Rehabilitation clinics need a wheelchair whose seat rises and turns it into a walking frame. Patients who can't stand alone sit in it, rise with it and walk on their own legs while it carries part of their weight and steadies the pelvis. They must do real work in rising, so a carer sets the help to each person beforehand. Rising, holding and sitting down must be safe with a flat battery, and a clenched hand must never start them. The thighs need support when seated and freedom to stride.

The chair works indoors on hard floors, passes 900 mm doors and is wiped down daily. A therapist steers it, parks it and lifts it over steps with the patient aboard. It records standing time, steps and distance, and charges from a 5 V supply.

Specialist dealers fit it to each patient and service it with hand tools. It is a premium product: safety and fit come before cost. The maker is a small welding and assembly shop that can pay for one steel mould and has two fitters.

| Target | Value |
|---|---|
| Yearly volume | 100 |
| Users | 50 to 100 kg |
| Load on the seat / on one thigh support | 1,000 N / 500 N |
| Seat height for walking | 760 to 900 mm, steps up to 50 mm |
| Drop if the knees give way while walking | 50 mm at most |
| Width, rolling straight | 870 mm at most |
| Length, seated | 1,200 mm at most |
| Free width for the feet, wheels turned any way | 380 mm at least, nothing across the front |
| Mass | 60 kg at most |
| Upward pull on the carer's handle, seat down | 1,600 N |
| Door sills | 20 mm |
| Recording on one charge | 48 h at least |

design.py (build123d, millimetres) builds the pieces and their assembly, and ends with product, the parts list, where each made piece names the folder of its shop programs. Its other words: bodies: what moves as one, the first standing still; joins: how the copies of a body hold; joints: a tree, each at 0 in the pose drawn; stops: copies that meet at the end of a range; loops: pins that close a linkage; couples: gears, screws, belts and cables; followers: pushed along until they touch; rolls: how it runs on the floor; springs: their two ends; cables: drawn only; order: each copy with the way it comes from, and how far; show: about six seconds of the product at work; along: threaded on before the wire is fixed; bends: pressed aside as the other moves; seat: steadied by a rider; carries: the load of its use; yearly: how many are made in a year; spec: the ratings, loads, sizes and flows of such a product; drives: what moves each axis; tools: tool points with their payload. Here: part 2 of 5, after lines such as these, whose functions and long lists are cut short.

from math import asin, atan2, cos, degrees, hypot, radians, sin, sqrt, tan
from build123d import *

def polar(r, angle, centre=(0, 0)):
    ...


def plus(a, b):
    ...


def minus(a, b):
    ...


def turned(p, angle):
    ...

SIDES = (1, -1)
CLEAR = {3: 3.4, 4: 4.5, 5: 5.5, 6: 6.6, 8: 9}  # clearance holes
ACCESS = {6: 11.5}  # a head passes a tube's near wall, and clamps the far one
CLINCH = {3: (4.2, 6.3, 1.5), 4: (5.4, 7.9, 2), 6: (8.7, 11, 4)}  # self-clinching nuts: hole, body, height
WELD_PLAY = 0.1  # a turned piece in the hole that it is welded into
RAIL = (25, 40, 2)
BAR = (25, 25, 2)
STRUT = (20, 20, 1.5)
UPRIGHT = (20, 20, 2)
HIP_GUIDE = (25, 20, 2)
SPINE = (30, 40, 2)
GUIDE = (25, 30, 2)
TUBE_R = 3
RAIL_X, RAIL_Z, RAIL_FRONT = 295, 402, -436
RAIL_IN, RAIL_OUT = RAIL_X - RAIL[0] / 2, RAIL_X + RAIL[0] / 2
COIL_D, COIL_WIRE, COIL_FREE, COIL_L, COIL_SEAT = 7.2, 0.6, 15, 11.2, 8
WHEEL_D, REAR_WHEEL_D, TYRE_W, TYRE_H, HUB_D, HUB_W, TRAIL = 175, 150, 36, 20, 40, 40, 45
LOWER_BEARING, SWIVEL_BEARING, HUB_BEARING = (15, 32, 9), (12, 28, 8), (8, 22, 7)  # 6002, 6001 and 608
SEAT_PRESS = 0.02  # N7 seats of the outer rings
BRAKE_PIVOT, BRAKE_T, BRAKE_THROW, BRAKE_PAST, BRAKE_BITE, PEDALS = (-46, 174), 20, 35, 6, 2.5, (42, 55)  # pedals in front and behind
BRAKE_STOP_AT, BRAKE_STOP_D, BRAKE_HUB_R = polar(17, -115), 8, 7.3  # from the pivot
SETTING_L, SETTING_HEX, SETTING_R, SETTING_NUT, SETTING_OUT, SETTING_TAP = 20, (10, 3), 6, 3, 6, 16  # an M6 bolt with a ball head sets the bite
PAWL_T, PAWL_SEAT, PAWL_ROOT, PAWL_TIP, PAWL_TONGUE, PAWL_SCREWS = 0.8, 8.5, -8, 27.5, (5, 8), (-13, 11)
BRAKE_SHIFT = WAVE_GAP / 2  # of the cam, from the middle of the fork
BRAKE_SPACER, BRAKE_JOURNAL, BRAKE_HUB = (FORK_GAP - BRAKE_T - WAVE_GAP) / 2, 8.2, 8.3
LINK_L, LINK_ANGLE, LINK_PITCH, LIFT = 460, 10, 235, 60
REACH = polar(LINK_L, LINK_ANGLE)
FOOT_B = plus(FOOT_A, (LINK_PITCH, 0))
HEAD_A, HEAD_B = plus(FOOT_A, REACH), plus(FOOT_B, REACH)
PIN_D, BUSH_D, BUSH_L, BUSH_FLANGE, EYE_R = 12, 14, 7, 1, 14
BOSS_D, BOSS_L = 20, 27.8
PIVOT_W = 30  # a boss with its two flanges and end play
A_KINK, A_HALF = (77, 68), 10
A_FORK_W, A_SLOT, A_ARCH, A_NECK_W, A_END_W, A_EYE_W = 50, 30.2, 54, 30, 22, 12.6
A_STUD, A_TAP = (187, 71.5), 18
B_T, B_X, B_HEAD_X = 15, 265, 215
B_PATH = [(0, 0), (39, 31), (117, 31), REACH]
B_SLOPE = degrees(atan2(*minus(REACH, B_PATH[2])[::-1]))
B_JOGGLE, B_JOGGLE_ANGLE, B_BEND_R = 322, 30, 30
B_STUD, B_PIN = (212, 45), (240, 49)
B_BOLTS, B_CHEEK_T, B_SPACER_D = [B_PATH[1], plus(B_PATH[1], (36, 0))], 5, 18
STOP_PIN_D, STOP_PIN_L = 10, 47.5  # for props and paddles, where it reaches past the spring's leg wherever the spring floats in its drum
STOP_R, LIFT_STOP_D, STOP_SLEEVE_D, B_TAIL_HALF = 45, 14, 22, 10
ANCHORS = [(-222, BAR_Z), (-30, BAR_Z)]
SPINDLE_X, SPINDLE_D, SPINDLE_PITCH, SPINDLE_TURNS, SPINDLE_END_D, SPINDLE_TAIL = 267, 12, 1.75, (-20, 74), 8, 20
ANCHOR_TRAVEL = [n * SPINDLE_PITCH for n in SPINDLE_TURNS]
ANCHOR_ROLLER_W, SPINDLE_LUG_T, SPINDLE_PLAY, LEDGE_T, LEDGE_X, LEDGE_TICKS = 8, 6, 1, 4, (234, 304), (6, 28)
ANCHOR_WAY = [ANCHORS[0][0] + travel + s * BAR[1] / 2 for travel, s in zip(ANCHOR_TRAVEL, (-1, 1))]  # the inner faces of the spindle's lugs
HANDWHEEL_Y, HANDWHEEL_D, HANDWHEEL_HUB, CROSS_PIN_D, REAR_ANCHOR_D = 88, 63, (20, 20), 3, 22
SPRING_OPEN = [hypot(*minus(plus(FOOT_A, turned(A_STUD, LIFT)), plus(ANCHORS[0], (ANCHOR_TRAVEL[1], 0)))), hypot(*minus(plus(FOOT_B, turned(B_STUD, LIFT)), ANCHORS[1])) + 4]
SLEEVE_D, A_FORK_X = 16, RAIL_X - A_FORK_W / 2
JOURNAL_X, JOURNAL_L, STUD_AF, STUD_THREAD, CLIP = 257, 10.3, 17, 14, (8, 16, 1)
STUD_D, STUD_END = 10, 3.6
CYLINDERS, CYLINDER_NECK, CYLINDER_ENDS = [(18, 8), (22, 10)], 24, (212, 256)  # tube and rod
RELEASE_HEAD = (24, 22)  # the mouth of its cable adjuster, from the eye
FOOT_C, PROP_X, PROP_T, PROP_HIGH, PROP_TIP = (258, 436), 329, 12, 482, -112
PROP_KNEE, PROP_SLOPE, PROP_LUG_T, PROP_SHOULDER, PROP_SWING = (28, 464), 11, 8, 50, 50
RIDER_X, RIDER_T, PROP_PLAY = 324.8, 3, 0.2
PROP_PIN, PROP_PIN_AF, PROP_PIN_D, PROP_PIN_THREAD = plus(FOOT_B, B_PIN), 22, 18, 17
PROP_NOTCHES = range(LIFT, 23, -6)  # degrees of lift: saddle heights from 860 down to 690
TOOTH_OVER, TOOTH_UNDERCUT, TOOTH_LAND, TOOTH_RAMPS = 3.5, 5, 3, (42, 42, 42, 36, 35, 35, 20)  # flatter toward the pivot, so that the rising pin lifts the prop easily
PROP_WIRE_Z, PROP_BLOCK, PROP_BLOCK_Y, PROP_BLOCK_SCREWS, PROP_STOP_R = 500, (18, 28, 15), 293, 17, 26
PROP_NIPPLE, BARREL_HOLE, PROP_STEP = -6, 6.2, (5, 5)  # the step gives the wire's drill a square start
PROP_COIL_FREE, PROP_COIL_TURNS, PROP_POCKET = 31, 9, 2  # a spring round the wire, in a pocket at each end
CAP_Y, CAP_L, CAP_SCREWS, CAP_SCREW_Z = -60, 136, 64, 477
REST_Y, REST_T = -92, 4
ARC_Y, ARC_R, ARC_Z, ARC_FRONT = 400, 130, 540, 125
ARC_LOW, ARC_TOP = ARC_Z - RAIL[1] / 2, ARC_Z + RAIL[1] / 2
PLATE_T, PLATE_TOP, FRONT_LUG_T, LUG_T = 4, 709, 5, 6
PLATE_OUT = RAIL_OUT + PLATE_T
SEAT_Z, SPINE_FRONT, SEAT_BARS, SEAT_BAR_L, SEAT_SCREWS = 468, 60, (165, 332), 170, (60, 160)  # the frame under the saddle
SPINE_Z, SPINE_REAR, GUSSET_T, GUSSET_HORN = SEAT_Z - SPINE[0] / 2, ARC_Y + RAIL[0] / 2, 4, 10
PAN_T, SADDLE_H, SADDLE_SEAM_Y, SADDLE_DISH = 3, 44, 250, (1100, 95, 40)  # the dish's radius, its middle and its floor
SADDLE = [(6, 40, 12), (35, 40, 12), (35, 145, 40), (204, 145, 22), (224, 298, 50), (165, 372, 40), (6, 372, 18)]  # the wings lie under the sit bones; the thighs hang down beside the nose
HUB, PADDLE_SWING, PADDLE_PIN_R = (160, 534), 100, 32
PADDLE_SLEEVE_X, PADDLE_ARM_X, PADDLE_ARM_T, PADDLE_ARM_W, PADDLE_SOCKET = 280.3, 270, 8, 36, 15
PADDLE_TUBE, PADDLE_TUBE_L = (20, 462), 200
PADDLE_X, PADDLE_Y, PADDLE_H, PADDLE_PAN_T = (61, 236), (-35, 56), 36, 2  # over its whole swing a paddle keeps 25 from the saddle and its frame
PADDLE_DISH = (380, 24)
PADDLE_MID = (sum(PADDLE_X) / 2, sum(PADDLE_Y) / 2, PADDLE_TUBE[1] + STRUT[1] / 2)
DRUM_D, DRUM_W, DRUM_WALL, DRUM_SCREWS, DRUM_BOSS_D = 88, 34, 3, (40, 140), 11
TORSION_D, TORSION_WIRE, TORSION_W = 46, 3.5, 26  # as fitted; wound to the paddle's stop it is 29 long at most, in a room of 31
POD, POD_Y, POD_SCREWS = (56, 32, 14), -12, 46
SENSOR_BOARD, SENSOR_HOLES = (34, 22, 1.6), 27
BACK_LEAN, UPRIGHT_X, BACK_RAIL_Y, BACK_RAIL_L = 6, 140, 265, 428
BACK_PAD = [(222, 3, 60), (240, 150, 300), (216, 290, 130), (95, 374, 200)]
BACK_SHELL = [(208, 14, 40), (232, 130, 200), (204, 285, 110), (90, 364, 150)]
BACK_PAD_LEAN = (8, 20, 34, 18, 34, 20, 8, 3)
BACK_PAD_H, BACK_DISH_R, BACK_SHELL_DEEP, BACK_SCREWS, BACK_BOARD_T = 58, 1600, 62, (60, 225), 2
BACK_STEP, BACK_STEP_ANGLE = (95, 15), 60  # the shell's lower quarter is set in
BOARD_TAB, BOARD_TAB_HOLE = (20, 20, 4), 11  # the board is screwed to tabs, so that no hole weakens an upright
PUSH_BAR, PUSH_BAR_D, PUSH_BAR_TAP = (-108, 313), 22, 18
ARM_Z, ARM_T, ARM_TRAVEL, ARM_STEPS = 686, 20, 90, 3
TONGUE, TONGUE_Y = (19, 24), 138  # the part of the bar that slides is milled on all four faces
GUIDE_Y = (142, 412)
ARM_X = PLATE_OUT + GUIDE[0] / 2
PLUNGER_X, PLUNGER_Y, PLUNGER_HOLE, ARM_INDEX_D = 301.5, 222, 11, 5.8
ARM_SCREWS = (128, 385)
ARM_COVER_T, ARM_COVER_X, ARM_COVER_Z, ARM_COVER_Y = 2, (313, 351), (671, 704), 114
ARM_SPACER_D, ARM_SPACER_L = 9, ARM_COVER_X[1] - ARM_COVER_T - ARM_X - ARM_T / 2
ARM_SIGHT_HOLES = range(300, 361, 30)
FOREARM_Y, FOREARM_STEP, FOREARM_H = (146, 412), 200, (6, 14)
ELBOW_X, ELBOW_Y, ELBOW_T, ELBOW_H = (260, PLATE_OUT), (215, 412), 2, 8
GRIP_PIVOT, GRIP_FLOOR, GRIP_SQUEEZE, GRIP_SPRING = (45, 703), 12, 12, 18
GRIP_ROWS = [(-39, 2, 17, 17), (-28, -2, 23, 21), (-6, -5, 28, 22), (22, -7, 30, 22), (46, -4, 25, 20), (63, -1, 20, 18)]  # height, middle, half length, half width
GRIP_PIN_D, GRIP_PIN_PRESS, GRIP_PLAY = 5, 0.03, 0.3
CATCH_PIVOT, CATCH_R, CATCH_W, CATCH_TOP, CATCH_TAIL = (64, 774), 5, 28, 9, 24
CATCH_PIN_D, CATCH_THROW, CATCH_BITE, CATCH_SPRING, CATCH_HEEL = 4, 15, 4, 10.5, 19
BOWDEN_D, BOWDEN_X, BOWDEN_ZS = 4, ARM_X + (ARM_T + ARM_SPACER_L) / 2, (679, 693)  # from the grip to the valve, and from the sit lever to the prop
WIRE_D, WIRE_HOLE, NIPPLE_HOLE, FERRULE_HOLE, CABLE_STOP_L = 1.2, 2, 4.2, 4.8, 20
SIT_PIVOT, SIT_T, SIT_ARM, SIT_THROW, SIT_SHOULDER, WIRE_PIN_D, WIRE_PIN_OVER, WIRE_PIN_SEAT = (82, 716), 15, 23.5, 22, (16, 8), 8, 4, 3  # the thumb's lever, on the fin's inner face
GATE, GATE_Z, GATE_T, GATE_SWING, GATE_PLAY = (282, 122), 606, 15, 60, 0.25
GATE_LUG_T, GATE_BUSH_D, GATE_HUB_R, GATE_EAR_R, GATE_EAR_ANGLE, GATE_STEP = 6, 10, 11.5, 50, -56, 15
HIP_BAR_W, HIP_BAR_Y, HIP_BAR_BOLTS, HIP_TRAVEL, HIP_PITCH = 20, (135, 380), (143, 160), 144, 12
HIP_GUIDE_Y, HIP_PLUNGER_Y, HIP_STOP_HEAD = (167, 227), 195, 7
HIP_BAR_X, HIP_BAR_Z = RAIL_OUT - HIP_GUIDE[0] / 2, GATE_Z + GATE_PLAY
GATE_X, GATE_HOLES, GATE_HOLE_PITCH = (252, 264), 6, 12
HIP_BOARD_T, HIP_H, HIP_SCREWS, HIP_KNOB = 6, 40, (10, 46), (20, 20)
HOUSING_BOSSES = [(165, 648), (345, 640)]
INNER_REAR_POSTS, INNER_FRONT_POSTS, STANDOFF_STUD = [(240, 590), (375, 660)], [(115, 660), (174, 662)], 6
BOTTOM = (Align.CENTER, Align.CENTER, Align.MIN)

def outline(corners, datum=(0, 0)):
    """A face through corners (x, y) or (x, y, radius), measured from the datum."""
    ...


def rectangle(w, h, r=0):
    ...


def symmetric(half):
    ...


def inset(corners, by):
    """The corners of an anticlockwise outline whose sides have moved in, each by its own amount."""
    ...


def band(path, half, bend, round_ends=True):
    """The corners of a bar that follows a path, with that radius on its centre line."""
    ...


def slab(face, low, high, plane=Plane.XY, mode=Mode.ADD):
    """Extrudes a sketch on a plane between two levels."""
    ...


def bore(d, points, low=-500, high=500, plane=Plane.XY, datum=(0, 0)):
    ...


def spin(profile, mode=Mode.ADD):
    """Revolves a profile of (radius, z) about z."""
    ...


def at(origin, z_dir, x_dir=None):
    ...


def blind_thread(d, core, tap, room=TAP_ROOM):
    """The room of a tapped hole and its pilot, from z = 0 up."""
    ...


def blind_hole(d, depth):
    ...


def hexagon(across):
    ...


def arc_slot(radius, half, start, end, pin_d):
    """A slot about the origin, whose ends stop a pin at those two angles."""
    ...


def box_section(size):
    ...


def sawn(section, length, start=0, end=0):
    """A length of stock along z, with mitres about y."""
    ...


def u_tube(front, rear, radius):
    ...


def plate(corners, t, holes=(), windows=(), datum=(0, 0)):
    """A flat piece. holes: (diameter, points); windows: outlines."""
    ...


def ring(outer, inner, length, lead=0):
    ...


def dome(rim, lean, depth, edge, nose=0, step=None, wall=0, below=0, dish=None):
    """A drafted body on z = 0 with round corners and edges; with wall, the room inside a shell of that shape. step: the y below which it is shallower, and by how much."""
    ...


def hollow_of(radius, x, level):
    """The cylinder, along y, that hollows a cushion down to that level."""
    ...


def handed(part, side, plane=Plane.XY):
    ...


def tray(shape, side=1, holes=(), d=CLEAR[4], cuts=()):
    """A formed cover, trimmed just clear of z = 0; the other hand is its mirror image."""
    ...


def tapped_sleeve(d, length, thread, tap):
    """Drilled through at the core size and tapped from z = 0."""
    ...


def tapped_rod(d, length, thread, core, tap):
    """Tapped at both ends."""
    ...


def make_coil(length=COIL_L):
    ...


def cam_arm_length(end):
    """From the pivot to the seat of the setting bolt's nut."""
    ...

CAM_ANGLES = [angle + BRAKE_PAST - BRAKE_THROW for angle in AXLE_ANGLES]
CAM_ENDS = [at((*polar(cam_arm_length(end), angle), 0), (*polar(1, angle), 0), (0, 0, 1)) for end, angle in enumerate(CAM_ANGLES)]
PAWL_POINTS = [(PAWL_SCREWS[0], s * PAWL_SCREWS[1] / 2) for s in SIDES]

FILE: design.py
def make_brake_cam(end):
    """Pedal, pawl seat and arm. Trodden down, the bolt in the arm stands past centre and holds the shoe in the tyre. end: 0 in front, 1 behind."""
    angle, long, r, stop = CAM_ANGLES[end], cam_arm_length(end), BRAKE_HUB_R, (BRAKE_STOP_D - WELD_PLAY) / 2
    flank, (heel, sole) = turned(BRAKE_STOP_AT, -angle)[1] + stop, plus(turned(BRAKE_STOP_AT, -BRAKE_THROW), (0, stop))
    throat = (sole - flank * cos(radians(angle))) / sin(radians(angle))
    arm = [(*turned(c[:2], angle), c[2]) for c in ((throat, flank, 2), (long, flank, 1), (long, r, 1))]
    hub = (r * tan(radians(-angle / 2)), r, r - 0.5)
    corners = [(-PEDALS[end], PAWL_SEAT, 3), (-PEDALS[end], PAWL_SEAT - 6.5, 3), (heel - 6, sole, 6), *arm, hub, (PAWL_ROOT + 1, r), (PAWL_ROOT, PAWL_SEAT)]
    with BuildPart() as cam:
        slab(outline(corners), -BRAKE_T / 2, BRAKE_T / 2)
        bore(BRAKE_HUB, [(0, 0)])
        bore(4, [(z - BRAKE_SHIFT, y) for y, z in PAWL_POINTS], sole - 1, PAWL_SEAT, Plane.ZX)
        add(CAM_ENDS[end] * Rot(180, 0, 0) * blind_thread(6, 5, SETTING_TAP, 2), mode=Mode.SUBTRACT)
    return cam.part


def make_swivel_pawl():
    """A spring leaf on the cam. If its tongue meets a tooth, it bends, and drops into the next notch as the caster starts to turn."""
    (wide, long), half, tail = PAWL_TONGUE, BRAKE_T / 2, PAWL_SCREWS[0] - 5
    side = [(tail, half, 2), (PAWL_TIP - long - 6, half, 3), (PAWL_TIP - long, wide / 2, 2), (PAWL_TIP, wide / 2, 1)]
    return plate([*side, *((x, -y, r) for x, y, r in reversed(side))], PAWL_T, [(CLEAR[4], PAWL_POINTS)])


def make_wheel_centre(d, spoked=True):
    r, h, (_, seat, deep), web = d / 2 - TYRE_H, HUB_W / 2, HUB_BEARING, 8 if spoked else 13
    half = [(9, h - deep), (seat / 2 - SEAT_PRESS, h - deep), (seat / 2 - SEAT_PRESS, h), (HUB_D / 2 - 4, h), (HUB_D / 2, web, 4), (r - 7, web, 4), (r - 4, 15), (r, 15)]
    with BuildPart() as centre:
        spin([*half, *((c[0], -c[1], *c[2:]) for c in reversed(half))])
        for k in range(3 * spoked):
            window = [(*polar(15, 0), 5), (*polar(r - 4, -33), 4), (*polar(r + 3, 0), 40), (*polar(r - 4, 33), 4)]
            slab(Rot(0, 0, 120 * k) * outline(window), -h, h, mode=Mode.SUBTRACT)
    return centre.part


def make_tyre(d):
    r, h = d / 2, TYRE_W / 2
    with BuildPart() as tyre:
        spin([(r - TYRE_H, -h, 3), (r, -h, 16), (r, h, 16), (r - TYRE_H, h, 3)])
    return tyre.part


# ---------------------------------------------------------------- links, props and gas springs

A_WIDTHS = [(-20, A_FORK_W), (56, A_FORK_W), (112, A_NECK_W), (A_STUD[0] - 44, A_NECK_W), (A_STUD[0] - 11, A_FORK_W), (A_STUD[0] + 11, A_FORK_W),
            (A_STUD[0] + 44, A_NECK_W), (385, A_END_W), (425, A_EYE_W), (480, A_EYE_W)]


def front_link_outline():
    with BuildSketch() as side:
        add(outline(band([(0, 0), A_KINK, REACH], A_HALF, 40)))
        with Locations((0, 0), REACH):
            Circle(EYE_R)
        flanks = [e for e in side.edges().filter_by(GeomType.LINE)]
        fillet([v for e in flanks for v in e.vertices() if any(abs(hypot(*minus((v.X, v.Y), c)) - EYE_R) < 0.01 for c in ((0, 0), REACH))], 12)
    return side.face()


def make_front_link():
    """A cranked bar with a fork that straddles the rail. The origin is its foot; z is across."""
    shape = front_link_outline()
    with BuildPart() as link:
        slab(shape, -A_FORK_W / 2, A_FORK_W / 2)
        slab(outline([*((x, -w / 2) for x, w in A_WIDTHS), *((x, w / 2) for x, w in reversed(A_WIDTHS))]), -150, 50, Plane.XZ, Mode.INTERSECT)
        slab(Pos(A_ARCH - 60, 0) * outline(rectangle(120, A_SLOT, A_SLOT / 2)), -150, 50, Plane.XZ, Mode.SUBTRACT)
        bore(PIN_D, [(0, 0)])
        bore(BUSH_D, [REACH])
        bore(8.5, [A_STUD])
        for s in SIDES:
            bore(10, [A_STUD], *sorted((s * A_FORK_W / 2, s * (A_FORK_W / 2 - A_TAP))))
    return link.part


B_OFFSET, B_FLANK = B_X - B_HEAD_X, Plane.XZ.rotated((0, 0, B_SLOPE))  # the bends lie square to the long flank
B_PLAN = [(-40, B_T / 2), (B_JOGGLE, B_T / 2), (B_JOGGLE + B_OFFSET / tan(radians(B_JOGGLE_ANGLE)), B_T / 2 - B_OFFSET), (490, B_T / 2 - B_OFFSET)]
B_TAIL_ANGLE = -LIFT - degrees(asin((B_TAIL_HALF + STOP_SLEEVE_D / 2) / STOP_R))


def make_rear_link(side=1):
    """Joggled inward to the back of the carrier. Its tail meets the rubber stop at full height."""
    with BuildPart() as link:
        slab(outline(band(B_PATH, EYE_R, 26)), -B_OFFSET, B_T)
        slab(outline(band([(0, 0), polar(STOP_R + 2, B_TAIL_ANGLE)], B_TAIL_HALF, 0)), 0, B_T)
        slab(outline(band(B_PLAN, B_T / 2, B_BEND_R + B_T / 2, False)), -150, 100, B_FLANK, Mode.INTERSECT)
        bore(PIN_D, [(0, 0), B_PIN])
        bore(10, [B_STUD])
        bore(8, B_BOLTS)
        bore(BUSH_D, [REACH])
    return handed(link.part, side)


def make_link_cheek():
    """Bolted outside the rail, it makes a fork of the rear link's foot."""
    return plate(band([(0, 0), *B_BOLTS], EYE_R, 26), B_CHEEK_T, [(PIN_D, [(0, 0)]), (CLEAR[8], B_BOLTS)])


def make_link_spacer():
    return ring(B_SPACER_D, CLEAR[8], PIVOT_W, 0.4)


RELIEF = (7.7, 2.65)  # behind an M10 thread


def journal(start, length):
    """The profile of a pin for a spring's eye, with the groove of its E-clip."""
    r, top = STUD_D / 2, start + length
    flank, end = top + CLIP[2] + 0.1, top + STUD_END
    return [(r, start), (r, top), (CLIP[0] / 2, top), (CLIP[0] / 2, flank), (r, flank), (r, end - 0.6), (r - 0.6, end), (0, end)]


def threaded_end(start, length):
    """The profile of an M10 thread that reaches down from a shoulder."""
    end, relief = start - length, start - RELIEF[1]
    return [(0, end), (4, end), (5, end + 1), (5, relief), (RELIEF[0] / 2, relief), (RELIEF[0] / 2, start)]


def stud(collar):
    """M10 thread below z = 0, a hexagon, and a journal."""
    with BuildPart() as piece:
        slab(hexagon(STUD_AF), 0, collar)
        spin([*threaded_end(0, STUD_THREAD), (0, 0)])
        spin([(0, collar), *journal(collar, JOURNAL_L)])
    return piece.part


LONG_STUD, SHORT_STUD = A_FORK_X - JOURNAL_X, B_X - JOURNAL_X


def make_long_stud():
    return stud(LONG_STUD)


def make_short_stud():
    return stud(SHORT_STUD)


PROP_PIN_SHANK, PROP_PIN_FLANGE, PROP_PIN_TAP = B_T - 0.5, 6, 9
PROP_PIN_COLLAR, PROP_PIN_L = RIDER_X - 1 - B_X - B_T, PROP_X + PROP_T + 1 - B_X - B_T


def make_prop_pin():
    """A fitted shank through the link, and a flange that its nut pulls tight. Rider and prop run between its collar and a washer."""
    r = PIN_D / 2
    with BuildPart() as pin:
        slab(hexagon(PROP_PIN_AF), 0, PROP_PIN_FLANGE)
        spin([*threaded_end(-PROP_PIN_SHANK, PROP_PIN_THREAD), (r - 0.02, -PROP_PIN_SHANK), (r - 0.02, 0), (0, 0)])
        spin([(0, PROP_PIN_FLANGE), (PROP_PIN_D / 2, PROP_PIN_FLANGE), (PROP_PIN_D / 2, PROP_PIN_COLLAR - 1), (PROP_PIN_D / 2 - 1, PROP_PIN_COLLAR), (r, PROP_PIN_COLLAR), (r, PROP_PIN_L), (0, PROP_PIN_L)])
        add(at((0, 0, PROP_PIN_L), (0, 0, -1)) * blind_thread(6, 5, PROP_PIN_TAP, 3), mode=Mode.SUBTRACT)
    return pin.part


ANCHOR_W, ANCHOR_JOURNAL = 2 * (SPINDLE_X - JOURNAL_X), JOURNAL_L + ANCHOR_ROLLER_W + 0.1


def make_anchor_nut():
    """Slides on the ledge, with the spindle through it. Its journal carries the spring's eye and the roller."""
    with BuildPart() as nut:
        slab(outline(rectangle(*BAR[:2])), -ANCHOR_W, 0)
        spin([(0, 0), *journal(0, ANCHOR_JOURNAL)])
        bore(SPINDLE_D, [(0, -ANCHOR_W / 2)], plane=Plane.YZ)
    return nut.part


def make_anchor_roller():
    """Props the journal's end on the ledge, so that the spring bends neither nut nor spindle."""
    return ring(BAR[1], STUD_D + 0.1, ANCHOR_ROLLER_W, 0.3)


def make_rear_anchor():
    """Welded through the lower bar; the handwheel's shaft runs through it. The origin is on the bar's inner wall."""
    spigot, r, high = (SLEEVE_D - WELD_PLAY) / 2, REAR_ANCHOR_D / 2, RAIL_IN - JOURNAL_X
    with BuildPart() as anchor:
        spin([(0, -BAR[0]), (spigot - 0.5, -BAR[0]), (spigot, 0.5 - BAR[0]), (spigot, 0), (r, 0), (r, high - 2), (r - 2, high), *journal(high, JOURNAL_L)])
        bore(SPINDLE_D + 0.2, [(0, RAIL_IN - SPINDLE_X)], plane=Plane.YZ)
    return anchor.part


def make_ledge():
    """Welded under the lower bar; its way is masked and greased. The nicks in its edge mark sitters of 50 to 100 kg; the way aft of them is for fitting the spring."""
    (x0, x1), (y0, y1) = LEDGE_X, (y + s * (SPINDLE_LUG_T + 2) for y, s in zip(ANCHOR_WAY, (-1, 1)))
    ticks = [ANCHORS[0][0] + ANCHOR_TRAVEL[0] + k * LEDGE_TICKS[1] for k in reversed(range(LEDGE_TICKS[0]))]
    lap, tab, middle = RAIL_IN + TUBE_R + 2, 14, (y0 + y1) / 2
    bays = [c for a, b in ((y0 + 2 * tab, middle - tab), (middle + tab, y1 - 2 * tab)) for c in ((x1, a), (lap, a, 5), (lap, b, 5), (x1, b))]
    return plate([(x0, y0, 6), (x1, y0), *bays, (x1, y1), (x0, y1, 6), *(c for y in ticks for c in ((x0, y + 2), (x0 + 2, y), (x0, y - 2)))], LEDGE_T, datum=(SPINDLE_X, ANCHORS[0][0]))


def make_spindle_lug():
    """The spindle drops into its slot. The origin is on the spindle's axis; x points outward."""
    r, wall, half = SPINDLE_END_D / 2 + 0.1, RAIL_IN - SPINDLE_X, BAR[1] / 2
    return plate([(-half - 8, -half), (wall, -half), (wall, half - TUBE_R), (r, half - TUBE_R, 1), (r, -r, r), (-r, -r, r), (-r, half - TUBE_R, 1), (-half, half - TUBE_R, 3)], SPINDLE_LUG_T)


SPINDLE_L, SPINDLE_JOURNAL = ANCHOR_WAY[1] - ANCHOR_WAY[0] - SPINDLE_PLAY, SPINDLE_LUG_T + SPINDLE_PLAY
SPINDLE_Y = ANCHOR_WAY[0] + SPINDLE_PLAY / 2
SHAFT_Y = SPINDLE_Y + SPINDLE_L + SPINDLE_JOURNAL
CROSS_PIN_YS = (SHAFT_Y + SPINDLE_TAIL / 2, HANDWHEEL_Y + HANDWHEEL_HUB[1] / 4)


def make_spindle():
    """M12 from shoulder to shoulder, which locks itself; the shoulders bear on the lugs."""
    r, pin, end = SPINDLE_D / 2, SPINDLE_END_D / 2 - 0.02, SPINDLE_L + SPINDLE_JOURNAL + SPINDLE_TAIL
    with BuildPart() as spindle:
        spin([(0, -SPINDLE_JOURNAL), (pin - 0.5, -SPINDLE_JOURNAL), (pin, 0.5 - SPINDLE_JOURNAL), (pin, 0), (r - 0.5, 0), (r, 0.5), (r, SPINDLE_L - 0.5), (r - 0.5, SPINDLE_L), (pin, SPINDLE_L), (pin, end - 0.5), (pin - 0.5, end), (0, end)])
        bore(CROSS_PIN_D, [(0, CROSS_PIN_YS[0] - SPINDLE_Y)], plane=Plane.YZ)
    return spindle.part


def make_wheel_shaft():
    """Leads the spindle to the end of the lower bar, where a hand reaches it."""
    with BuildPart() as shaft:
        add(ring(SPINDLE_D, 0, HANDWHEEL_Y + HANDWHEEL_HUB[1] - SHAFT_Y, 0.5))
        add(blind_hole(SPINDLE_END_D, SPINDLE_TAIL + 1), mode=Mode.SUBTRACT)
        bore(CROSS_PIN_D - GRIP_PIN_PRESS, [(0, y - SHAFT_Y) for y in CROSS_PIN_YS], plane=Plane.YZ)
    return shaft.part


HEAD_PIN_GRIP, HEAD_PIN_END = PLATE_OUT - RAIL_IN + 0.2, 2.5


def make_head_pin():
    """Short enough for the paddle arm to swing past its end. The origin is under its head."""
    r, groove = PIN_D / 2 - 0.02, -HEAD_PIN_GRIP - CLIP[2] - 0.1
    end = groove - HEAD_PIN_END
    with BuildPart() as pin:
        spin([(0, end), (r - 0.6, end), (r, end + 0.6), (r, groove), (CLIP[0] / 2, groove), (CLIP[0] / 2, -HEAD_PIN_GRIP), (r, -HEAD_PIN_GRIP), (r, 0), (9, 0), (9, 3), (8, 4), (0, 4)])
    return pin.part


def tooth(lift, ramp_angle):
    """The tooth behind the pin at that lift. Its face is undercut, so that load holds the prop down."""
    r, reach = PIN_D / 2, hypot(*minus(plus(FOOT_B, turned(B_PIN, lift)), FOOT_C))
    slope = PROP_SLOPE if reach < hypot(*minus(PROP_KNEE, FOOT_C)) else 0
    edge = turned(minus(PROP_KNEE, FOOT_C), -slope)[1]
    to_pivot = -degrees(asin((edge - r) / reach))
    touch, face = polar(r + 1 - reach, to_pivot), to_pivot + 90 - TOOTH_UNDERCUT
    root, (y, z) = polar((edge - touch[1]) / sin(radians(face)), face, touch), polar(-TOOTH_OVER, face, touch)
    ramp = (y + TOOTH_LAND + (edge - z) / tan(radians(ramp_angle)), edge)
    return [(*plus(FOOT_C, turned(p, slope)), radius) for p, radius in ((root, 3), ((y, z), 0.8), ((y + TOOTH_LAND, z), 0.8), (ramp, 0))]


CAP_POINTS = [(CAP_Y + s * CAP_SCREWS / 2, CAP_SCREW_Z) for s in SIDES]
PROP_ARCH = (FOOT_C[0] - EYE_R, PROP_KNEE[1] + (FOOT_C[0] - EYE_R - PROP_KNEE[0]) * tan(radians(PROP_SLOPE)), 20)
PROP_EYE = [(FOOT_C[0] + s * EYE_R, FOOT_C[1] - EYE_R, EYE_R) for s in (-1, 1)]
PROP_BLOCK_POINTS = [(PROP_BLOCK_Y, PROP_WIRE_Z + s * PROP_BLOCK_SCREWS / 2) for s in SIDES]
PROP_COIL_Y = (FOOT_C[0] + PROP_STEP[0] - PROP_POCKET, PROP_BLOCK_Y - PROP_BLOCK[0] / 2 + PROP_POCKET)


def make_prop():
    """The fall stop: a hooked bar whose teeth catch the rear link's pin. The release wire is clamped in a barrel nipple in the hook."""
    edge = sorted([[(*PROP_KNEE, 0)], *map(tooth, PROP_NOTCHES, TOOTH_RAMPS)])
    corners = [*PROP_EYE, (FOOT_C[0] + EYE_R, 499, 36), (238, 532, 36), (22, PROP_HIGH, 100), (PROP_TIP, PROP_HIGH, 8), (PROP_TIP, PROP_KNEE[1], 8), *(c for part in edge for c in part), PROP_ARCH]
    with BuildPart() as prop:
        add(plate(corners, PROP_T, [(BUSH_D, [FOOT_C]), (4, CAP_POINTS), (BARREL_HOLE, [(FOOT_C[0] + PROP_NIPPLE, PROP_WIRE_Z)])], datum=FOOT_C))
        slab(Pos(PROP_STEP[0] + EYE_R, PROP_WIRE_Z - FOOT_C[1] - PROP_STEP[1] + EYE_R) * outline(rectangle(2 * EYE_R, 2 * EYE_R, 1.5)), 0, PROP_T, mode=Mode.SUBTRACT)
        bore(WIRE_HOLE, [(PROP_WIRE_Z - FOOT_C[1], PROP_T / 2)], PROP_NIPPLE, 2 * EYE_R, Plane.YZ)
        add(at((PROP_STEP[0], PROP_WIRE_Z - FOOT_C[1], PROP_T / 2), (-1, 0, 0)) * blind_hole(COIL_SEAT, PROP_POCKET), mode=Mode.SUBTRACT)
    return prop.part


def make_prop_rider():
    """The prop's shape without its teeth, and a horn for the cable's block."""
    back, (w, h, _) = FOOT_C[0] + EYE_R, PROP_BLOCK
    horn = [(back, 474, 8), (PROP_BLOCK_Y + w / 2, PROP_WIRE_Z - h / 2 - 2, 4), (PROP_BLOCK_Y + w / 2, PROP_WIRE_Z + h / 2 + 1, 4)]
    corners = [*PROP_EYE, *horn, (238, 526, 36), (PROP_KNEE[0], PROP_HIGH - 3, 150), (REST_Y - 12, PROP_HIGH - 3, 7), (REST_Y - 12, PROP_KNEE[1], 7), PROP_KNEE, PROP_ARCH]
    return plate(corners, RIDER_T, [(PIN_D + 0.2, [FOOT_C]), (CLEAR[4], PROP_BLOCK_POINTS)], datum=FOOT_C)


def make_prop_spring():
    return make_coil(PROP_COIL_Y[1] - PROP_COIL_Y[0])


def make_prop_block():
    """Takes the cable's adjuster, and the spring that throws the prop down."""
    with BuildPart() as block:
        add(plate(rectangle(*PROP_BLOCK[:2], 2), PROP_BLOCK[2], [(4, [(0, s * PROP_BLOCK_SCREWS / 2) for s in SIDES])]))
        bore(6, [(0, PROP_BLOCK[2] / 2)], plane=Plane.YZ)
        add(at((-PROP_BLOCK[0] / 2, 0, PROP_BLOCK[2] / 2), (1, 0, 0)) * blind_hole(COIL_SEAT, PROP_POCKET), mode=Mode.SUBTRACT)
    return block.part


CAP_OUT, CAP_WALL = 26, 5


def make_prop_cap():
    """Finger guard, and the carer's handle on the prop. The origin is on the prop's outer face, at its top edge; x points outward."""
    low, inner = CAP_SCREW_Z - 6.5 - PROP_HIGH, -PROP_T - 6
    screws = [(s * CAP_SCREWS / 2, CAP_SCREW_Z - PROP_HIGH) for s in SIDES]
    with BuildPart() as cap:
        add(Pos(0, 0, low) * dome([(inner, -CAP_L / 2, 9), (CAP_OUT, -CAP_L / 2 + 12, 24), (CAP_OUT, CAP_L / 2 - 12, 24), (inner, CAP_L / 2, 9)], 1, 5 - low, 5))
        slab(outline([(inner - 1, low), (0, low), (0, 0), (inner - 1, 0)]), -CAP_L, CAP_L, Plane.XZ, Mode.SUBTRACT)
        bore(CLEAR[4], screws, 0, CAP_WALL, Plane.YZ)
        bore(8.5, screws, CAP_WALL, CAP_OUT, Plane.YZ)
    return cap.part


def gas_eye():
    with BuildPart() as eye:
        slab(Face(Wire.make_circle(9.5)), -5, 5, Plane.YZ)
        slab(outline(rectangle(10, 13, 2)), 0, CYLINDER_NECK)
        bore(10.1, [(0, 0)], plane=Plane.YZ)
    return eye.part


def make_gas_cylinder(k):
    """The origin is its eye; the rod leaves toward +z."""
    r, b, end = CYLINDERS[k][0] / 2, CYLINDERS[k][1] / 2 + 0.05, CYLINDER_ENDS[k]
    with BuildPart() as cylinder:
        add(gas_eye())
        spin([(0, CYLINDER_NECK), (r, CYLINDER_NECK, 2), (r, end, 2), (b, end), (b, end - 12), (r - 2, end - 12), (r - 2, CYLINDER_NECK + 6), (0, CYLINDER_NECK + 6)])
    return cylinder.part

def make_gas_rod(k):
    """Rod and piston; the locking one has the release head behind its eye, tapped M6 for a cable adjuster."""
    piston, r, b, (out, along) = SPRING_OPEN[k] - CYLINDER_ENDS[k] + 12.2, CYLINDERS[k][0] / 2 - 2.1, CYLINDERS[k][1] / 2, RELEASE_HEAD
    with BuildPart() as rod:
        add(gas_eye())
        spin([(0, CYLINDER_NECK), (b + 3, CYLINDER_NECK), (b + 3, CYLINDER_NECK + 14), (b, CYLINDER_NECK + 14), (b, piston), (r, piston), (r, piston + 10), (0, piston + 10)])
        if k:
            slab(outline([(-out, along - 6, 1), (10, along - 6, 2), (10, along + 6, 2), (-out, along + 6, 1)]), -5, 5, Plane.YZ)
            bore(6, [(0, along)], out - ADJUSTER_THREAD - 2, out, Plane.XZ)
    return rod.part


# ---------------------------------------------------------------- carrier

PADDLE_PIN = polar(PADDLE_PIN_R, 0, HUB)
ARC_HOLES = [(BOSS_D, [minus(HUB, (0, ARC_Z))]), (STOP_PIN_D, [minus(PADDLE_PIN, (0, ARC_Z))])]


def make_arc():
    with BuildPart() as arc:
        add(u_tube(ARC_FRONT, ARC_Y, ARC_R))
        for d, points in ARC_HOLES:
            bore(d, points, plane=Plane.YZ)
    return arc.part


def make_side_plate():
    y, z = HEAD_A
    corners = [(ARC_FRONT - 4, ARC_LOW - 6, 10), (y - 10, z - EYE_R, EYE_R), (y + 70, z - 4, 30), (y + 105, ARC_LOW - 4, 20), (327, 528, 50), (395, 598, 140),
               (GUIDE_Y[1] + 3, 664, 30), (GUIDE_Y[1] + 3, PLATE_TOP, 3), (134, PLATE_TOP, 20), (76, 675, 12), (84, 640, 30), (ARC_FRONT - 4, 550, 30)]
    windows = [[(256, 566, 10), (338, 566, 14), (380, 624, 6), (332, 626, 6), (332, 664, 8), (252, 664, 8), (238, 630, 10), (238, 608, 6), (256, 602, 8)]]
    holes = [(PIN_D, [HEAD_A]), (CLEAR[4], HOUSING_BOSSES), (4, INNER_REAR_POSTS + INNER_FRONT_POSTS), (SLEEVE_D, [(PLUNGER_Y, ARM_Z)]), (BOSS_D, [HUB])]
    return plate(corners, PLATE_T, holes, windows, HEAD_A)


def make_front_lug():
    top = ARC_LOW - HEAD_A[1]
    return plate([(-EYE_R, -EYE_R, EYE_R), (EYE_R, -EYE_R, EYE_R), (EYE_R + 16, top), (-EYE_R - 6, top)], FRONT_LUG_T, [(PIN_D, [(0, 0)])])


def make_rear_lug():
    top = ARC_LOW - HEAD_B[1]
    return plate([(-44, top), (-44, top - 8, 4), (-10, -EYE_R, EYE_R), (EYE_R, -EYE_R, EYE_R), (EYE_R, 12, 14), (0, top)], LUG_T, [(PIN_D, [(0, 0)])])


def make_paddle_sleeve():
    """The screw's shoulder sits in its reamed socket, and takes the paddle's overhang off the thread."""
    r, length = (BOSS_D - WELD_PLAY) / 2, PLATE_OUT - PADDLE_SLEEVE_X
    with BuildPart() as sleeve:
        spin([(PIN_D / 2, 0), (r - 0.4, 0), (r, 0.4), (r, length - 0.4), (r - 0.4, length), (5, length), (5, PADDLE_SOCKET), (PIN_D / 2, PADDLE_SOCKET)])
    return sleeve.part


def make_plunger_boss():
    """Tapped M10 x 1."""
    return tapped_sleeve(SLEEVE_D - WELD_PLAY, PLATE_OUT - PLUNGER_X, 10, 99)


def make_spine():
    return sawn(box_section(SPINE), SPINE_REAR - SPINE_FRONT)


def make_drop():
    """Stands on the spine, with its walls under those of the arc."""
    return sawn(box_section(RAIL), ARC_LOW - SEAT_Z)


def make_seat_gusset():
    """One on each side of spine and drop. Its fork grips the arc, and takes the seat's moment into that tube's upright walls."""
    half, low, top = (RAIL[0] + WELD_PLAY) / 2, SEAT_Z - SPINE[0] + TUBE_R, ARC_TOP - TUBE_R
    front, back, toe = ARC_Y - half - GUSSET_HORN, ARC_Y + half + GUSSET_HORN, SEAT_BARS[1] + STRUT[0] / 2 + 4
    fork = [(back, top, 5), (ARC_Y + half, top), (ARC_Y + half, ARC_LOW, TUBE_R), (ARC_Y - half, ARC_LOW, TUBE_R), (ARC_Y - half, top), (front, top, 5)]
    return plate([(toe, low, 3), (SPINE_REAR - 2, low, 6), (back, ARC_LOW - 15, 40), *fork, (front, SEAT_Z - TUBE_R, 6), (toe, SEAT_Z - TUBE_R, 3)], GUSSET_T, datum=(ARC_Y, ARC_Z))


def make_seat_bar():
    with BuildPart() as bar:
        add(sawn(box_section(STRUT), SEAT_BAR_L))
        points = [(0, x - SPINE[1] / 2) for x in SEAT_SCREWS]
        bore(CLEAR[6], points, plane=Plane.YZ)
        bore(ACCESS[6], points, -STRUT[0], 0, Plane.YZ)
    return bar.part


UPRIGHT_L = BACK_RAIL_Y - STRUT[0] / 2


def make_upright():
    return sawn(box_section(UPRIGHT), UPRIGHT_L, -BACK_LEAN, 0)


def make_board_tab():
    """Welded to an upright's inner side, flush with its back. The origin is its hole."""
    w, h, t = BOARD_TAB
    return plate([(BOARD_TAB_HOLE, -h / 2), (BOARD_TAB_HOLE, h / 2), (BOARD_TAB_HOLE - w, h / 2, 6), (BOARD_TAB_HOLE - w, -h / 2, 6)], t, [(CLEAR[5], [(0, 0)])])


def make_back_rail():
    return sawn(box_section(STRUT), BACK_RAIL_L)


def make_push_arm():
    return plate(band([(0, BACK_RAIL_Y), (-38, 302), PUSH_BAR], 14, 30), PLATE_T, [(CLEAR[8], [PUSH_BAR])], datum=(0, BACK_RAIL_Y))


def make_push_bar():
    return tapped_rod(PUSH_BAR_D, BACK_RAIL_L, 8, 6.8, PUSH_BAR_TAP)


GUIDE_L = GUIDE_Y[1] - GUIDE_Y[0]
GUIDE_SLOT = [(0, y - GUIDE_Y[0]) for y in (ARM_SCREWS[1] - ARM_TRAVEL, ARM_SCREWS[1])]
GUIDE_SLOT_W = ARM_SPACER_D + 0.4


def make_guide_tube():
    """The slot in its outer wall stops the armrest; the plunger passes the inner one."""
    (_, a), (_, b) = GUIDE_SLOT
    with BuildPart() as tube:
        add(sawn(box_section(GUIDE), GUIDE_L))
        slab(outline(band([(0, a + 0.2), (0, b)], GUIDE_SLOT_W / 2, 0)), 0, 20, Plane.YZ, Mode.SUBTRACT)
        bore(PLUNGER_HOLE, [(0, PLUNGER_Y - GUIDE_Y[0])], -20, 0, Plane.YZ)
    return tube.part


ELBOW = rectangle(ELBOW_X[1] - ELBOW_X[0], ELBOW_Y[1] - ELBOW_Y[0], 8)


def make_elbow_plate():
    return plate(ELBOW, ELBOW_T, windows=[[(x - 3, y + s * 45, r) for x, y, r in rectangle(22, 74, 8)] for s in SIDES])


def make_elbow_pad():
    return dome(ELBOW, 1, ELBOW_H + 4, 4, dish=hollow_of(120, 0, ELBOW_H - 1))


# ---------------------------------------------------------------- saddle, paddles and backrest

SADDLE_NUTS = [(x, y) for y in SEAT_BARS for x in SEAT_SCREWS]


def make_saddle_pan():
    return plate(inset(SADDLE, 2), PAN_T, [(CLINCH[6][0], SADDLE_NUTS)])


def saddle_pockets(side=1):
    return [Pos(side * x, y) * Solid.make_cone(8, 7, 9) for x, y in SADDLE_NUTS]


def make_saddle(side=1):
    """Dished, with a seam across it."""
    (radius, x, floor), y = SADDLE_DISH, SADDLE_SEAM_Y
    with BuildPart() as saddle:
        add(dome(SADDLE, 2, SADDLE_H + 6, 11, dish=hollow_of(*SADDLE_DISH)))
        revolve(Plane.YZ.offset(x) * outline([(y, floor - 3), (y + 4, floor + 2), (y - 4, floor + 2)]), Axis((x, 0, floor + radius), (0, 1, 0)), mode=Mode.SUBTRACT)
        add(saddle_pockets(), mode=Mode.SUBTRACT)
    return handed(saddle.part, side, Plane.YZ)


DRUM_POINTS = [polar(PADDLE_PIN_R, a) for a in DRUM_SCREWS]
PADDLE_FOOT = (PADDLE_TUBE[0], RAIL_Z + B_PATH[1][1] + EYE_R + PADDLE_ARM_W / 2)


def make_paddle_arm():
    """Its foot lies on the rear link when the seat is down; the ends of the arc slot are its stops."""
    with BuildPart() as arm:
        slab(outline(band([HUB, (62, 520), PADDLE_FOOT], PADDLE_ARM_W / 2, 40), HUB), 0, PADDLE_ARM_T)
        Cylinder(DRUM_D / 2, PADDLE_ARM_T, align=BOTTOM)
        slab(arc_slot(PADDLE_PIN_R, STOP_PIN_D / 2 + 0.5, -PADDLE_SWING, 0, STOP_PIN_D - WELD_PLAY), 0, PADDLE_ARM_T, mode=Mode.SUBTRACT)
        bore(BOSS_D + 0.1, [(0, 0)])
        bore(5, DRUM_POINTS)
    return arm.part


def make_paddle_tube():
    return sawn(box_section(STRUT), PADDLE_TUBE_L)


PADDLE = rectangle(PADDLE_X[1] - PADDLE_X[0], PADDLE_Y[1] - PADDLE_Y[0], 22)
POD_POINTS = [(s * POD_SCREWS / 2, POD_Y - PADDLE_MID[1]) for s in SIDES]


def make_paddle_pan():
    return plate(inset(PADDLE, 2), PADDLE_PAN_T, [(3, POD_POINTS)])


def make_paddle_pad():
    """Dished for the thigh."""
    return dome(PADDLE, 2, PADDLE_H + 4, 12, dish=hollow_of(PADDLE_DISH[0], 0, PADDLE_DISH[1]))


def make_drum():
    """Guard and arbor of the torsion spring. Its open side, at z = 0, lies on the paddle arm."""
    r, b, arbor = DRUM_D / 2, BOSS_D / 2 + 0.4, (TORSION_D - TORSION_WIRE) / 2 - 2.3
    screws = [polar(PADDLE_PIN_R, s * (DRUM_SCREWS[1] - DRUM_SCREWS[0]) / 2) for s in SIDES]
    with BuildPart() as drum:
        spin([(b, 3), (arbor, 3), (arbor, DRUM_W - DRUM_WALL), (r - DRUM_WALL, DRUM_W - DRUM_WALL), (r - DRUM_WALL, 0), (r, 0), (r, DRUM_W - 3), (r - 3, DRUM_W), (b, DRUM_W)])
        with Locations(*screws):
            Cylinder(DRUM_BOSS_D / 2, DRUM_W - 1, align=BOTTOM)
        bore(CLEAR[5], screws)
    return drum.part


def torsion_leg(angle, pin_d):
    """The angle of a radial leg that bears on a pin at that angle; the sign of pin_d says on which side."""
    return angle + degrees(asin((pin_d / 2 + TORSION_WIRE / 2 * (1 if pin_d > 0 else -1)) / PADDLE_PIN_R))


TORSION_LEGS = [(torsion_leg(0, WELD_PLAY - STOP_PIN_D), -TORSION_WIRE / 2), (torsion_leg(DRUM_SCREWS[1], DRUM_BOSS_D), TORSION_WIRE / 2 - TORSION_W)]  # angle and level
TORSION_TIP = 38


def make_torsion_spring(side=1):
    with BuildPart() as spring:
        add(Pos(0, 0, -TORSION_W) * ring(TORSION_D + TORSION_WIRE, TORSION_D - TORSION_WIRE, TORSION_W))
        for angle, z in TORSION_LEGS:
            slab(Face(Wire.make_circle(TORSION_WIRE / 2 - 0.01)), TORSION_D / 2, TORSION_TIP, Plane((0, 0, z), z_dir=(*polar(1, angle), 0)))
    return handed(spring.part, side)


SENSOR_LEVEL = 6


def make_sensor_pod():
    """Hangs under the paddle's pan, open side at z = 0."""
    w, d, h = POD
    with BuildPart() as pod:
        slab(outline(rectangle(w, d, 4)), -h, 0)
        slab(outline(rectangle(SENSOR_BOARD[0] + 4, d - 4, 2)), 1.6 - h, 0, mode=Mode.SUBTRACT)
        with Locations(*((s * SENSOR_HOLES / 2, 0, -h) for s in SIDES)):
            Cylinder(3, h - SENSOR_LEVEL - 1.6 + 1, align=BOTTOM)
        bore(1.8, [(s * SENSOR_HOLES / 2, 0) for s in SIDES], 1 - h, 0)
        bore(CLEAR[3], [(s * POD_SCREWS / 2, 0) for s in SIDES])
        slab(outline(rectangle(7, 12)), d / 2 - 3, d, Plane.XZ, Mode.SUBTRACT)
    return pod.part


def make_sensor_board():
    return plate(rectangle(*SENSOR_BOARD[:2], 1), SENSOR_BOARD[2], [(2.7, [(s * SENSOR_HOLES / 2, 0) for s in SIDES])])


BACK_POINTS = [(s * (UPRIGHT_X - UPRIGHT[0] / 2 - BOARD_TAB_HOLE), y) for s in SIDES for y in BACK_SCREWS]


def make_back_board():
    windows = [*(symmetric([(100, low, 25), (100, high, 25)]) for low, high in ((42, 135), (160, 245))), symmetric([(125, 290, 8), (70, 336, 20)])]
    return plate(symmetric(BACK_SHELL), BACK_BOARD_T, [(CLEAR[5], BACK_POINTS)], windows)


def back_channels():
    """Room for the uprights, their tabs and the rail."""
    def channel(plane, middle, half, deep, start, end):
        section = Pos(middle, 0) * outline([(-half - 1, 0), (half + 1, 0), (half, deep, 2), (-half, deep, 2)])
        return Solid.extrude(plane.offset(start) * section, plane.z_dir * (end - start))

    return [*(channel(Plane.XZ, s * UPRIGHT_X, 11, 24, -BACK_RAIL_Y, 30) for s in SIDES), channel(Plane.YZ, BACK_RAIL_Y + 3, 19, 25, -300, 300),
            *(Pos(*p) * Solid.make_cone(17, 16, 9) for p in BACK_POINTS)]


def make_back_pad():
    """Dished between its bolsters, and rounded off over the shoulders."""
    with BuildPart() as pad:
        add(dome(symmetric(BACK_PAD), BACK_PAD_LEAN, BACK_PAD_H + 4, 22, dish=hollow_of(BACK_DISH_R, 0, BACK_PAD_H - 16)))
        for channel in back_channels():
            add(channel, mode=Mode.SUBTRACT)
    return pad.part


BACK_TRAY = (symmetric(BACK_SHELL), (8, 8, 24, 26, 24, 8, 8, 10), BACK_SHELL_DEEP, 16, 0, BACK_STEP)
BACK_DEPTHS = [BACK_SHELL_DEEP - BACK_STEP[1] * (y < BACK_STEP[0]) for _, y in BACK_POINTS]


def make_back_shell():
    return tray(BACK_TRAY, 1, BACK_POINTS, CLEAR[5])


# ---------------------------------------------------------------- armrests and hip pads

GRIP_SEAT, CATCH_SEAT = (COIL_L - GRIP_FLOOR, GRIP_SPRING), plus(CATCH_PIVOT, (CATCH_SPRING, CATCH_R - COIL_L))
ARM_INDEX = [(PLUNGER_Y + k * ARM_TRAVEL / ARM_STEPS, ARM_Z) for k in range(ARM_STEPS + 1)]
SIT_PIN_ANGLE = SIT_THROW / 2 - 90


def wire_pin_slot():
    return Pos(*minus(SIT_PIVOT, GRIP_PIVOT)) * arc_slot(SIT_ARM, WIRE_PIN_D / 2 + 0.5, SIT_PIN_ANGLE - SIT_THROW, SIT_PIN_ANGLE, WIRE_PIN_D)


def make_arm_bar():
    """Its tongue slides in the guide tube; its fin carries grip, catch and sit lever, and stops each both ways. The origin is the grip's pivot."""
    (y, z), low, high = GRIP_PIVOT, ARM_Z - TONGUE[1] / 2, ARM_Z + TONGUE[1] / 2
    knee, top, heel = z + GRIP_FLOOR * tan(radians(GRIP_SQUEEZE / 2)), CATCH_PIVOT[1] + CATCH_R, CATCH_PIVOT[0] + CATCH_HEEL
    step, crown = top - (CATCH_HEEL - CATCH_R * tan(radians(CATCH_THROW / 2))) * tan(radians(CATCH_THROW)), CATCH_PIVOT[0] + CATCH_R - 0.3
    brow = [(CATCH_PIVOT[0] - 7, top, 1), (CATCH_PIVOT[0] - 10, 764, 4), (y - GRIP_FLOOR + (756 - knee) * tan(radians(GRIP_SQUEEZE)), 756, 4)]
    corners = [(y - GRIP_FLOOR, 662, 3), (64, 662, 14), (78, low, 10), (GUIDE_Y[1], low, 2), (GUIDE_Y[1], high, 2), (TONGUE_Y, high, 2), (TONGUE_Y, high + 5), (102, 716, 40), (77, 756, 10), (heel, 765, 5),
               (heel, step), (crown, step), (crown, top, CATCH_R - 0.5), *brow, (y - GRIP_FLOOR, knee, GRIP_FLOOR)]
    with BuildPart() as bar:
        slab(outline(corners, GRIP_PIVOT), -ARM_T / 2, ARM_T / 2)
        for s in SIDES:
            slab(Pos(TONGUE_Y - y + GUIDE_L, 0) * outline(rectangle(2 * GUIDE_L, 100)), *sorted((s * TONGUE[0] / 2, s * ARM_T)), mode=Mode.SUBTRACT)
        slab(wire_pin_slot(), -ARM_T, ARM_T, mode=Mode.SUBTRACT)
        bore(GRIP_PIN_D - GRIP_PIN_PRESS, [(0, 0)])
        bore(CATCH_PIN_D - GRIP_PIN_PRESS, [CATCH_PIVOT], datum=GRIP_PIVOT)
        bore(6, [SIT_PIVOT], datum=GRIP_PIVOT)
        bore(5, [(y, ARM_Z) for y in ARM_SCREWS], datum=GRIP_PIVOT)
        bore(ARM_INDEX_D, ARM_INDEX, datum=GRIP_PIVOT)
        bore(COIL_SEAT, [(GRIP_SEAT[1], 0)], -20, GRIP_SEAT[0], Plane.YZ)
        bore(COIL_SEAT, [(0, CATCH_SEAT[0] - y)], CATCH_SEAT[1] - z, top - z, Plane.ZX)
    return bar.part


SIT_PIN = polar(SIT_ARM, SIT_PIN_ANGLE)
SIT_X = ARM_X - (ARM_T + SIT_SHOULDER[0] + SIT_T) / 2
WIRE_PIN_L = BOWDEN_X + WIRE_PIN_OVER - SIT_X


def make_sit_lever():
    """The thumb draws its spur back to lift the prop, for sitting down only; a clenched hand can't. The origin is its pivot."""
    (y, z), r = SIT_PIN, 7.5
    corners = [(y - r, z - r, 7), (y + r, z - r, 7), (9, 2, 20), (5, 24, 12), (13, 39, 2), (9, 42, 2), (2, 33, 10), (-7, 28, 5), (-9, 0, 20)]
    return plate(corners, SIT_T, [(SIT_SHOULDER[1], [(0, 0)]), (WIRE_PIN_D - GRIP_PIN_PRESS, [SIT_PIN])])


def make_wire_pin():
    """Pressed into the sit lever, it reaches through the fin's slot. The wire's nipple lies in its seat, and slips forward while the prop clicks over the teeth."""
    seat = at((-WIRE_PIN_D / 2, 0, WIRE_PIN_L - WIRE_PIN_OVER), (1, 0, 0))
    with BuildPart() as pin:
        add(ring(WIRE_PIN_D, 0, WIRE_PIN_L, 0.5))
        add(seat * blind_hole(NIPPLE_HOLE, WIRE_PIN_SEAT), mode=Mode.SUBTRACT)
        bore(WIRE_HOLE, [(0, WIRE_PIN_L - WIRE_PIN_OVER)], plane=Plane.YZ)
    return pin.part


GRIP_BACK, GRIP_WIRE, GRIP_SLOT = 10, BOWDEN_ZS[0] - GRIP_PIVOT[1], ARM_T + 2 * GRIP_PLAY


def make_grip():
    """Handhold and release lever: freed by the catch and squeezed against the fin, its tail pulls the valve's wire by 5, for a release head that takes 4 to 6. z is up, the origin is its pivot."""
    wires = [(s * (BOWDEN_X - ARM_X), GRIP_WIRE) for s in SIDES]
    with BuildPart() as grip:
        loft([Pos(0, y, z) * Face(Wire([Edge.make_ellipse(across, along)])) for z, y, along, across in GRIP_ROWS])
        slab(Pos(0, GRIP_WIRE) * outline(rectangle(2 * (BOWDEN_X - ARM_X) + 10, 10, 4.5)), -GRIP_BACK, 14, Plane.XZ)
        bore(WIRE_HOLE, wires, plane=Plane.XZ)
        bore(NIPPLE_HOLE, wires, 0, 40, Plane.XZ)
        slab(outline([(-GRIP_SLOT / 2, -GRIP_FLOOR), (GRIP_SLOT / 2, -GRIP_FLOOR), (GRIP_SLOT / 2, 40), (-GRIP_SLOT / 2, 40)]), -50, 100, mode=Mode.SUBTRACT)
        slab(outline([(-30, GRIP_BACK), (30, GRIP_BACK), (30, 40), (-30, 40)]), -50, 100, mode=Mode.SUBTRACT)
        bore(GRIP_PIN_D + GRIP_PLAY, [(0, 0)], plane=Plane.YZ)
    return grip.part


def make_grip_catch():
    """A rocker on the fin. Its nose blocks the grip until the thumb presses its tail, so holding on or clenching frees nothing. The origin is its pivot."""
    y, z = minus(plus(GRIP_PIVOT, (-GRIP_FLOOR, GRIP_ROWS[-1][0])), CATCH_PIVOT)
    reach, r = hypot(y, z) - GRIP_PLAY, CATCH_R
    face = [(-sqrt(reach ** 2 - level ** 2), level) for level in (z + CATCH_BITE, z - CATCH_BITE)]
    back = [(CATCH_TAIL, r, 1), (CATCH_TAIL, CATCH_TOP + 3, 4), (CATCH_TAIL - 12, CATCH_TOP + 3, 5), (4, CATCH_TOP, 6), (-22, CATCH_TOP, 10)]
    with BuildPart() as catch:
        slab(outline([*face, (-14, -r, 3), (-10, r), *back]), -ARM_T / 2, ARM_T / 2, Plane.YZ)
        slab(outline([(-16, r), *back[:-1], (-16, CATCH_TOP)]), -CATCH_W / 2, CATCH_W / 2, Plane.YZ)
        for s in SIDES:
            slab(outline([(-12, r), (-r - 1, -r - 1, r), (r + 1, -r - 1, r), (12, r)]), *sorted((s * GRIP_SLOT / 2, s * CATCH_W / 2)), Plane.YZ)
        bore(CATCH_PIN_D + GRIP_PLAY, [(0, 0)], plane=Plane.YZ)
    return catch.part


ARM_COVER_PATH = [(ARM_COVER_X[0] - ARM_X, ARM_COVER_Z[1] - ARM_Z - ARM_COVER_T / 2), (ARM_COVER_X[1] - ARM_X - ARM_COVER_T / 2, ARM_COVER_Z[1] - ARM_Z - ARM_COVER_T / 2),
                  (ARM_COVER_X[1] - ARM_X - ARM_COVER_T / 2, ARM_COVER_Z[0] - ARM_Z)]


def make_arm_cover(side=1):
    """An angle over the guide tube, notched for the fin. x and z are measured from the arm bar's axis."""
    with BuildPart() as cover:
        slab(outline(band(ARM_COVER_PATH, ARM_COVER_T / 2, 2 * ARM_COVER_T, False)), -GUIDE_Y[1], -ARM_COVER_Y, Plane.XZ)
        slab(outline([(-20, 100), (ARM_T / 2 + 1, 100), (ARM_T / 2 + 1, GUIDE_Y[0] + 1, 3), (-20, GUIDE_Y[0] + 1)]), 0, 30, mode=Mode.SUBTRACT)
        slab(outline([(GUIDE_Y[1] - 14, -20), (GUIDE_Y[1] + 1, -20), (GUIDE_Y[1] + 1, 3)]), 0, 40, Plane.YZ, Mode.SUBTRACT)
        bore(CLEAR[5], [(y, 0) for y in ARM_SCREWS], plane=Plane.YZ)
        bore(4, [(y, 2) for y in ARM_SIGHT_HOLES], plane=Plane.YZ)
    return handed(cover.part, side, Plane.YZ)


def make_arm_spacer():
    return ring(ARM_SPACER_D, CLEAR[5], ARM_SPACER_L + (ARM_T - TONGUE[0]) / 2, 0.3)


def make_cable_stop():
    """Spaces the cover's front end. The ferrules of both sheaths seat in its rear half, and the wires pass on."""
    with BuildPart() as stop:
        slab(outline(rectangle(CABLE_STOP_L, 26, 1)), -ARM_SPACER_L / 2, ARM_SPACER_L / 2)
        bore(CLEAR[5], [(0, 0)])
        for z in BOWDEN_ZS:
            bore(WIRE_HOLE, [(z - ARM_Z, 0)], plane=Plane.YZ)
            add(at((CABLE_STOP_L / 2, z - ARM_Z, 0), (-1, 0, 0)) * blind_hole(FERRULE_HOLE, CABLE_STOP_L / 2), mode=Mode.SUBTRACT)
    return stop.part


def make_forearm_pad():
    """Stepped down behind the grip, for the wrist."""
    w, l = ARM_COVER_X[1] - ARM_COVER_X[0], FOREARM_Y[1] - FOREARM_Y[0]
    step, (low, high) = FOREARM_STEP - sum(FOREARM_Y) / 2, FOREARM_H
    with BuildPart() as pad:
        add(dome(rectangle(w, l, 8), 1, high, 4))
        slab(outline([(-l, low), (step, low, 2), (step + 4, high), (-l, high)]), -w, w, Plane.YZ, Mode.SUBTRACT)
    return pad.part


HIP_BAR_IN, HIP_BAR_OUT, HIP_BAR_END = HIP_BAR_X - HIP_BAR_W / 2 - GATE[0], HIP_BAR_X + HIP_BAR_W / 2 - GATE[0], HIP_BAR_Y[0] - GATE[1]  # from the gate's pivot
HIP_BOLTS = [minus((HIP_BAR_X, y), GATE) for y in HIP_BAR_BOLTS]
HIP_STOP_Y = HIP_GUIDE_Y[1] + HIP_TRAVEL + HIP_STOP_HEAD / 2
GATE_SCREWS = [HIP_SCREWS[0] + GATE_HOLE_PITCH * (k - 1) - GATE[1] for k in range(GATE_HOLES)]
GATE_EAR = polar(GATE_EAR_R, GATE_EAR_ANGLE)
GATE_INDEX = [turned(GATE_EAR, -angle) for angle in range(0, GATE_SWING + 1, GATE_STEP)]


def make_hip_guide():
    with BuildPart() as tube:
        add(sawn(box_section(HIP_GUIDE), HIP_GUIDE_Y[1] - HIP_GUIDE_Y[0]))
        bore(PLUNGER_HOLE, [(0, HIP_PLUNGER_Y - HIP_GUIDE_Y[0])], -HIP_GUIDE[0], 0, Plane.YZ)
    return tube.part


def make_hip_bar():
    """Carries the gate forward, and slides with 1 of play in the raw tube. The plunger holds it by its row of holes. The origin is the middle of its front end."""
    front, rear = HIP_BAR_Y
    with BuildPart() as bar:
        slab(outline(symmetric([(HIP_BAR_W / 2, 0), (HIP_BAR_W / 2, rear - front, 4)])), -GATE_T / 2, GATE_T / 2)
        bore(CLEAR[6], [(0, y - front) for y in HIP_BAR_BOLTS])
        bore(4, [(0, HIP_STOP_Y - front)])
        bore(ARM_INDEX_D, [(HIP_PLUNGER_Y + way - front, 0) for way in range(0, HIP_TRAVEL + 1, HIP_PITCH)], plane=Plane.YZ)
    return bar.part
